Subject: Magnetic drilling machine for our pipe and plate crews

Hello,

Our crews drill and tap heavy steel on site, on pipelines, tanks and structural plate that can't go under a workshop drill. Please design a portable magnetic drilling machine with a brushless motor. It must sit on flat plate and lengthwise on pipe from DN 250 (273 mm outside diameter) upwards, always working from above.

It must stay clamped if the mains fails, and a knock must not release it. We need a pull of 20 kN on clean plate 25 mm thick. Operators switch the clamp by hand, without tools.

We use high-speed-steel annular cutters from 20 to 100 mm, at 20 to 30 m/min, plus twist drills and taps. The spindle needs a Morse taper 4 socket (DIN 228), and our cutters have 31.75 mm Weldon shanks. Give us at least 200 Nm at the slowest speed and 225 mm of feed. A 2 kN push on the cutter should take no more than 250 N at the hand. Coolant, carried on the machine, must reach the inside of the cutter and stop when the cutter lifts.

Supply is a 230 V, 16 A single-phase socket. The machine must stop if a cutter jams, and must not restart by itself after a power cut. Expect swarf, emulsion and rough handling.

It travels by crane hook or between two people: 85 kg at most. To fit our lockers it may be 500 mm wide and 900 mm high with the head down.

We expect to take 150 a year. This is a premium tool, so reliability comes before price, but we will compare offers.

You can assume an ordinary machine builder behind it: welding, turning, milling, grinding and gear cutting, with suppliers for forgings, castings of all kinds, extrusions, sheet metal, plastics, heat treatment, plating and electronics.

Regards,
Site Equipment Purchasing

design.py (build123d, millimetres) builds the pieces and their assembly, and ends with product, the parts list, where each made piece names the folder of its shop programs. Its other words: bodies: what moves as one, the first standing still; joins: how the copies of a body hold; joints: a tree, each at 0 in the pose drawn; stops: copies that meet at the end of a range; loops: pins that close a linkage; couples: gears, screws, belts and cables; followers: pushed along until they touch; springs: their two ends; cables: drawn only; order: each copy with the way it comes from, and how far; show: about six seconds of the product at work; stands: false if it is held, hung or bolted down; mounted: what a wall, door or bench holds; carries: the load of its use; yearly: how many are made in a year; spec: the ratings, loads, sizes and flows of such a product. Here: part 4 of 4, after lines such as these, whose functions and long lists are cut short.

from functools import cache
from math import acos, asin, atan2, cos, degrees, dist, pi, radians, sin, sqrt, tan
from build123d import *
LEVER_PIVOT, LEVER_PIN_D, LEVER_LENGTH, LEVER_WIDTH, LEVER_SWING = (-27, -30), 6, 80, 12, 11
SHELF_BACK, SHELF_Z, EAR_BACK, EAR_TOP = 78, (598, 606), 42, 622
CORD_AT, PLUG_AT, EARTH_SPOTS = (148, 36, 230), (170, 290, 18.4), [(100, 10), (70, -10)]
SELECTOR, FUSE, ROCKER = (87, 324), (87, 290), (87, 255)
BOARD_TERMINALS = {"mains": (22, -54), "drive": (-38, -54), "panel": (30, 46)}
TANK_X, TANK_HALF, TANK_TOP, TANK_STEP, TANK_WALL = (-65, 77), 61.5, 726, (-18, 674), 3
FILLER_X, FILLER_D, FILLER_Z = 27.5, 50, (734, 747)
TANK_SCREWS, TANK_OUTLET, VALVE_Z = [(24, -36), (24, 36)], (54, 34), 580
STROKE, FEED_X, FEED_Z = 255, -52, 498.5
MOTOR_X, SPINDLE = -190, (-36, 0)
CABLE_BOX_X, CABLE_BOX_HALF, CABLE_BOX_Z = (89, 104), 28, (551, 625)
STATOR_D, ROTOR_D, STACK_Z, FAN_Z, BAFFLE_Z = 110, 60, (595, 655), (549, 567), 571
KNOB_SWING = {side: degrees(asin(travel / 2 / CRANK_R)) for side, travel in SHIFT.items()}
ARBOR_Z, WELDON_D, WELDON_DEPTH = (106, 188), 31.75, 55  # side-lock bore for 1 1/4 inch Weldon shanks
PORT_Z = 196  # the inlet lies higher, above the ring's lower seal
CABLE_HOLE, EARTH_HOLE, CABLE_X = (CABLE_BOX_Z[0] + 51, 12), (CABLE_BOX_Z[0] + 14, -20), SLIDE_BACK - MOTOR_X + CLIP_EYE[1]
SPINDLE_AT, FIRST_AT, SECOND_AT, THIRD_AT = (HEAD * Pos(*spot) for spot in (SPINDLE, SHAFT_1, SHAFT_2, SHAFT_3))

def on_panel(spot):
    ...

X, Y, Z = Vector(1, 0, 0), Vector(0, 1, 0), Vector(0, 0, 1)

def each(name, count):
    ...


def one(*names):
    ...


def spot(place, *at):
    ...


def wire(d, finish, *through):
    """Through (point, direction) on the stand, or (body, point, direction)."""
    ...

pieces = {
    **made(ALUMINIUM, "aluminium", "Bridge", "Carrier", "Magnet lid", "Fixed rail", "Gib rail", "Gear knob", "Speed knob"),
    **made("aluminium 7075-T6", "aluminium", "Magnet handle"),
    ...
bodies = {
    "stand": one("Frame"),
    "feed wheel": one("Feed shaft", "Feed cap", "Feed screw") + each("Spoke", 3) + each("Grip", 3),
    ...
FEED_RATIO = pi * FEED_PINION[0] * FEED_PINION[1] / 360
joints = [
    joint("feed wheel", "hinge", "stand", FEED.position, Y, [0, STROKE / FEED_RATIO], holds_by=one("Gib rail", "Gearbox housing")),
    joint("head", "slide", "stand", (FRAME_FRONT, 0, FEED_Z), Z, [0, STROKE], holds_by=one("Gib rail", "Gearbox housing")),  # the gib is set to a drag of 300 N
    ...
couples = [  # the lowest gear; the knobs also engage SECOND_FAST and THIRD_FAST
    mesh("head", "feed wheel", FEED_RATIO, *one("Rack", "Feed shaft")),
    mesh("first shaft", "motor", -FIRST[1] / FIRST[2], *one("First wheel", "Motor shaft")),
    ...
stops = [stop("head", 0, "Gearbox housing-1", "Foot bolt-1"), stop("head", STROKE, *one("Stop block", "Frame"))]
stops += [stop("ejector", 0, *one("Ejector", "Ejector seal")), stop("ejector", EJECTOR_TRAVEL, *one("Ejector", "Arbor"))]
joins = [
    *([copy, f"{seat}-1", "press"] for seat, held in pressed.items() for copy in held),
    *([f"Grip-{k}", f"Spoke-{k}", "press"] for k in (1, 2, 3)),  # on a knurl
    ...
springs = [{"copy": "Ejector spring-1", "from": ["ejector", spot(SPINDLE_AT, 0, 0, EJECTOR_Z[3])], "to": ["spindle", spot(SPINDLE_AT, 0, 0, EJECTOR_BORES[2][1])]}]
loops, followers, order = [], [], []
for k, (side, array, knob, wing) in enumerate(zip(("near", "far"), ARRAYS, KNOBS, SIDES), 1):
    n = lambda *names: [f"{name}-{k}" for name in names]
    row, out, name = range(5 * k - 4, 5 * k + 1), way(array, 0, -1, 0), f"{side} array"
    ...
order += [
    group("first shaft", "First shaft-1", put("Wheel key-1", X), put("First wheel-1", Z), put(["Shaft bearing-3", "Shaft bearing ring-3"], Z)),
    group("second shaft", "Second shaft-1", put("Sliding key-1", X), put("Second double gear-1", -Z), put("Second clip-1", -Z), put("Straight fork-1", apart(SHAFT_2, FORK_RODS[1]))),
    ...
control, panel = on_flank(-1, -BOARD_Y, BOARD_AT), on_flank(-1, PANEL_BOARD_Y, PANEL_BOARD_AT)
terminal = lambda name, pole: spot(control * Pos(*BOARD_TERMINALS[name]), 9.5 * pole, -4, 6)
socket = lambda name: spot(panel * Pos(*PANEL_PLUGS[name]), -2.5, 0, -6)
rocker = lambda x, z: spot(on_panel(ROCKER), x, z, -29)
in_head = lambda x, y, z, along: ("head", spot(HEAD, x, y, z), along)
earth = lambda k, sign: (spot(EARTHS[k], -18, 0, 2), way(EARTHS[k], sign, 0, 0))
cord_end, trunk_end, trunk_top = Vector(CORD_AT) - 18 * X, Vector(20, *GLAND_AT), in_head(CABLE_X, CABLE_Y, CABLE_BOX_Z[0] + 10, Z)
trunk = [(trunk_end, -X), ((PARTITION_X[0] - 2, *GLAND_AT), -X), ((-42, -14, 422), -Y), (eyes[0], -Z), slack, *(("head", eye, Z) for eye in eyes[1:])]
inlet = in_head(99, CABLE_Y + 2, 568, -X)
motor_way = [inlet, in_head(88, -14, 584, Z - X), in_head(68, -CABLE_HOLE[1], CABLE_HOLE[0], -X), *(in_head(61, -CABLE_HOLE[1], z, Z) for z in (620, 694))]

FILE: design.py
cables = [
    wire(9, "black rubber", (PLUG_AT, X), ((245, 260, 70), Z - Y), ((205, 110, 222), Z - 6 * Y), (Vector(CORD_AT) + 18 * X, -X), (cord_end, -X)),
    wire(3, "green plastic", (cord_end, -X), ((74, 24, 215), -X - Y), earth(0, 1)),
    *(wire(3, "green plastic", earth(1, -1), earth(k, 1)) for k in (2, 3)),
    wire(3, "green plastic", earth(1, -1), ((46, -16, 300), Z), (trunk_end, -X)),
    wire(3, "green plastic", trunk_top, inlet, in_head(94, 0, 568, Y), in_head(CABLE_BOX_X[1], -EARTH_HOLE[1], EARTH_HOLE[0], X), ("head", *earth(4, 1))),
    wire(3, "brown plastic", (cord_end, -X), (rocker(6, -6), -Y)),
    wire(3, "blue plastic", (cord_end, -X), (rocker(-6, -6), -Y)),
    wire(3, "brown plastic", (rocker(6, 6), Y), (spot(on_panel(FUSE), 0, 0, -42), -Y)),
    wire(3, "brown plastic", (spot(on_panel(FUSE), 6, 0, -34), X), ((104, 10, 240), -Z), (terminal("mains", 1), Z)),
    wire(3, "blue plastic", (rocker(-6, 6), Y), ((70, 15, 222), Y - Z), (terminal("mains", 0), Z)),
    wire(4, "grey plastic", (spot(control * Pos(*BOARD_TERMINALS["panel"]), 2.5, 0, 7), -Y), (socket("supply"), -Y)),
    wire(4, "grey plastic", (spot(on_panel(SELECTOR), 0, 0, -45), Y), (socket("selector"), -Y)),
    wire(4, "grey plastic", (socket("signals"), Y), ((44, -24, 330), Z), (trunk_end, -X)),
    wire(9, "black rubber", *trunk, trunk_top),  # loose extra-fine 3 mm cores for DC, earth and signals in an insulating silicone-glass sleeve, which rolls in the narrow loop
    *(wire(3, colour, (terminal("drive", pole), -Z), ((16 + 6 * pole, 0, 222), -Y), ((40 + 4 * pole, -20, 340), Z), (trunk_end, -X)) for pole, colour in enumerate(("black plastic", "red plastic"))),
    *(wire(3, colour, trunk_top, *motor_way, in_head(36, -12 + 6 * k, 724, -X)) for k, colour in enumerate(("black plastic", "red plastic", "grey plastic"))),
    *(wire(3, "yellow plastic", in_head(-36, y, 724, -X), in_head(-46, y, 695, -Z), in_head(-40, y, STACK_Z[1] + 14, -Z)) for y in (10, 15, 20)),
    wire(6, "clear", ((*TANK_OUTLET, SHELF_Z[1] - 46), -Z), ((20, 90, 470), -Z - X), in_head(50, 75, 290, -Z - X), in_head(SPINDLE[0] + 40, 18, 236, -Y), in_head(SPINDLE[0] + 40, 0, PORT_Z + 6, -Z)),
]
spec = {
    "volts": 230,
    "watts": 2000,
    "size": [None, None, 775],
    "grams": 73000,
    "work": [{"drive": "feed wheel", "by": "arm", "out": "head", "travel": STROKE, "newtons": 2000}],
    "loads": [{"joint": "spindle", "newton_metres": 250}, {"on": "Eye bolt-1", "newtons": 834, "way": Z}],
    "flows": [
        {"of": "water", "bar": 0.05, "in": (FILLER_X, 0, TANK_TOP - 10), "out": (*TANK_OUTLET, VALVE_Z - 10), "open": {"valve": 90}, "shut": {"valve": 0}, "bore": 2},
        {"of": "water", "bar": 0.05, "in": spot(SPINDLE_AT, 40, 0, PORT_Z + 2), "out": spot(SPINDLE_AT, 0, 0, ARBOR_Z[0] + 10), "open": {"ejector": 10}, "shut": {"ejector": 0}, "bore": 1.5},
    ],
}

product = {
    "name": "Brushless magnetic drill for pipe and plate",
    "yearly": 150,
    "pieces": pieces,
    "bodies": bodies,
    "joins": joins,
    "joints": joints,
    "stops": stops,
    "loops": loops,
    "couples": couples,
    "followers": followers,
    "springs": springs,
    "cables": cables,
    "order": order,
    "spec": spec,
    "carries": [{"on": one("Arbor"), "newtons": 3750, "way": Z}],
    "stands": False,
    "mounted": each("Magnet housing", 2),  # they cling to the work in any position, and stand on it when switched off
    "show": [
        {"move": {"feed wheel": 0.6 * STROKE / FEED_RATIO}, "seconds": 1.5},
        {"move": {"near lever": LEVER_SWING, "far lever": LEVER_SWING}, "seconds": 0.3},
        {"move": {"near handle": 180, "far handle": 180}, "seconds": 1},
        {"move": {"near lever": 0, "far lever": 0, "rocker": -16, "selector": 45, "valve": 90}, "light": True, "seconds": 0.5},
        {"move": {"near knob": 2 * KNOB_SWING[-1], "far knob": 2 * KNOB_SWING[1]}, "seconds": 0.5},
        {"move": {"near knob": 0, "far knob": 0}, "seconds": 0.5},
        {"move": {"motor": 3 * 360 * 144, "feed wheel": 0}, "seconds": 3, "steady": True},
    ],
}
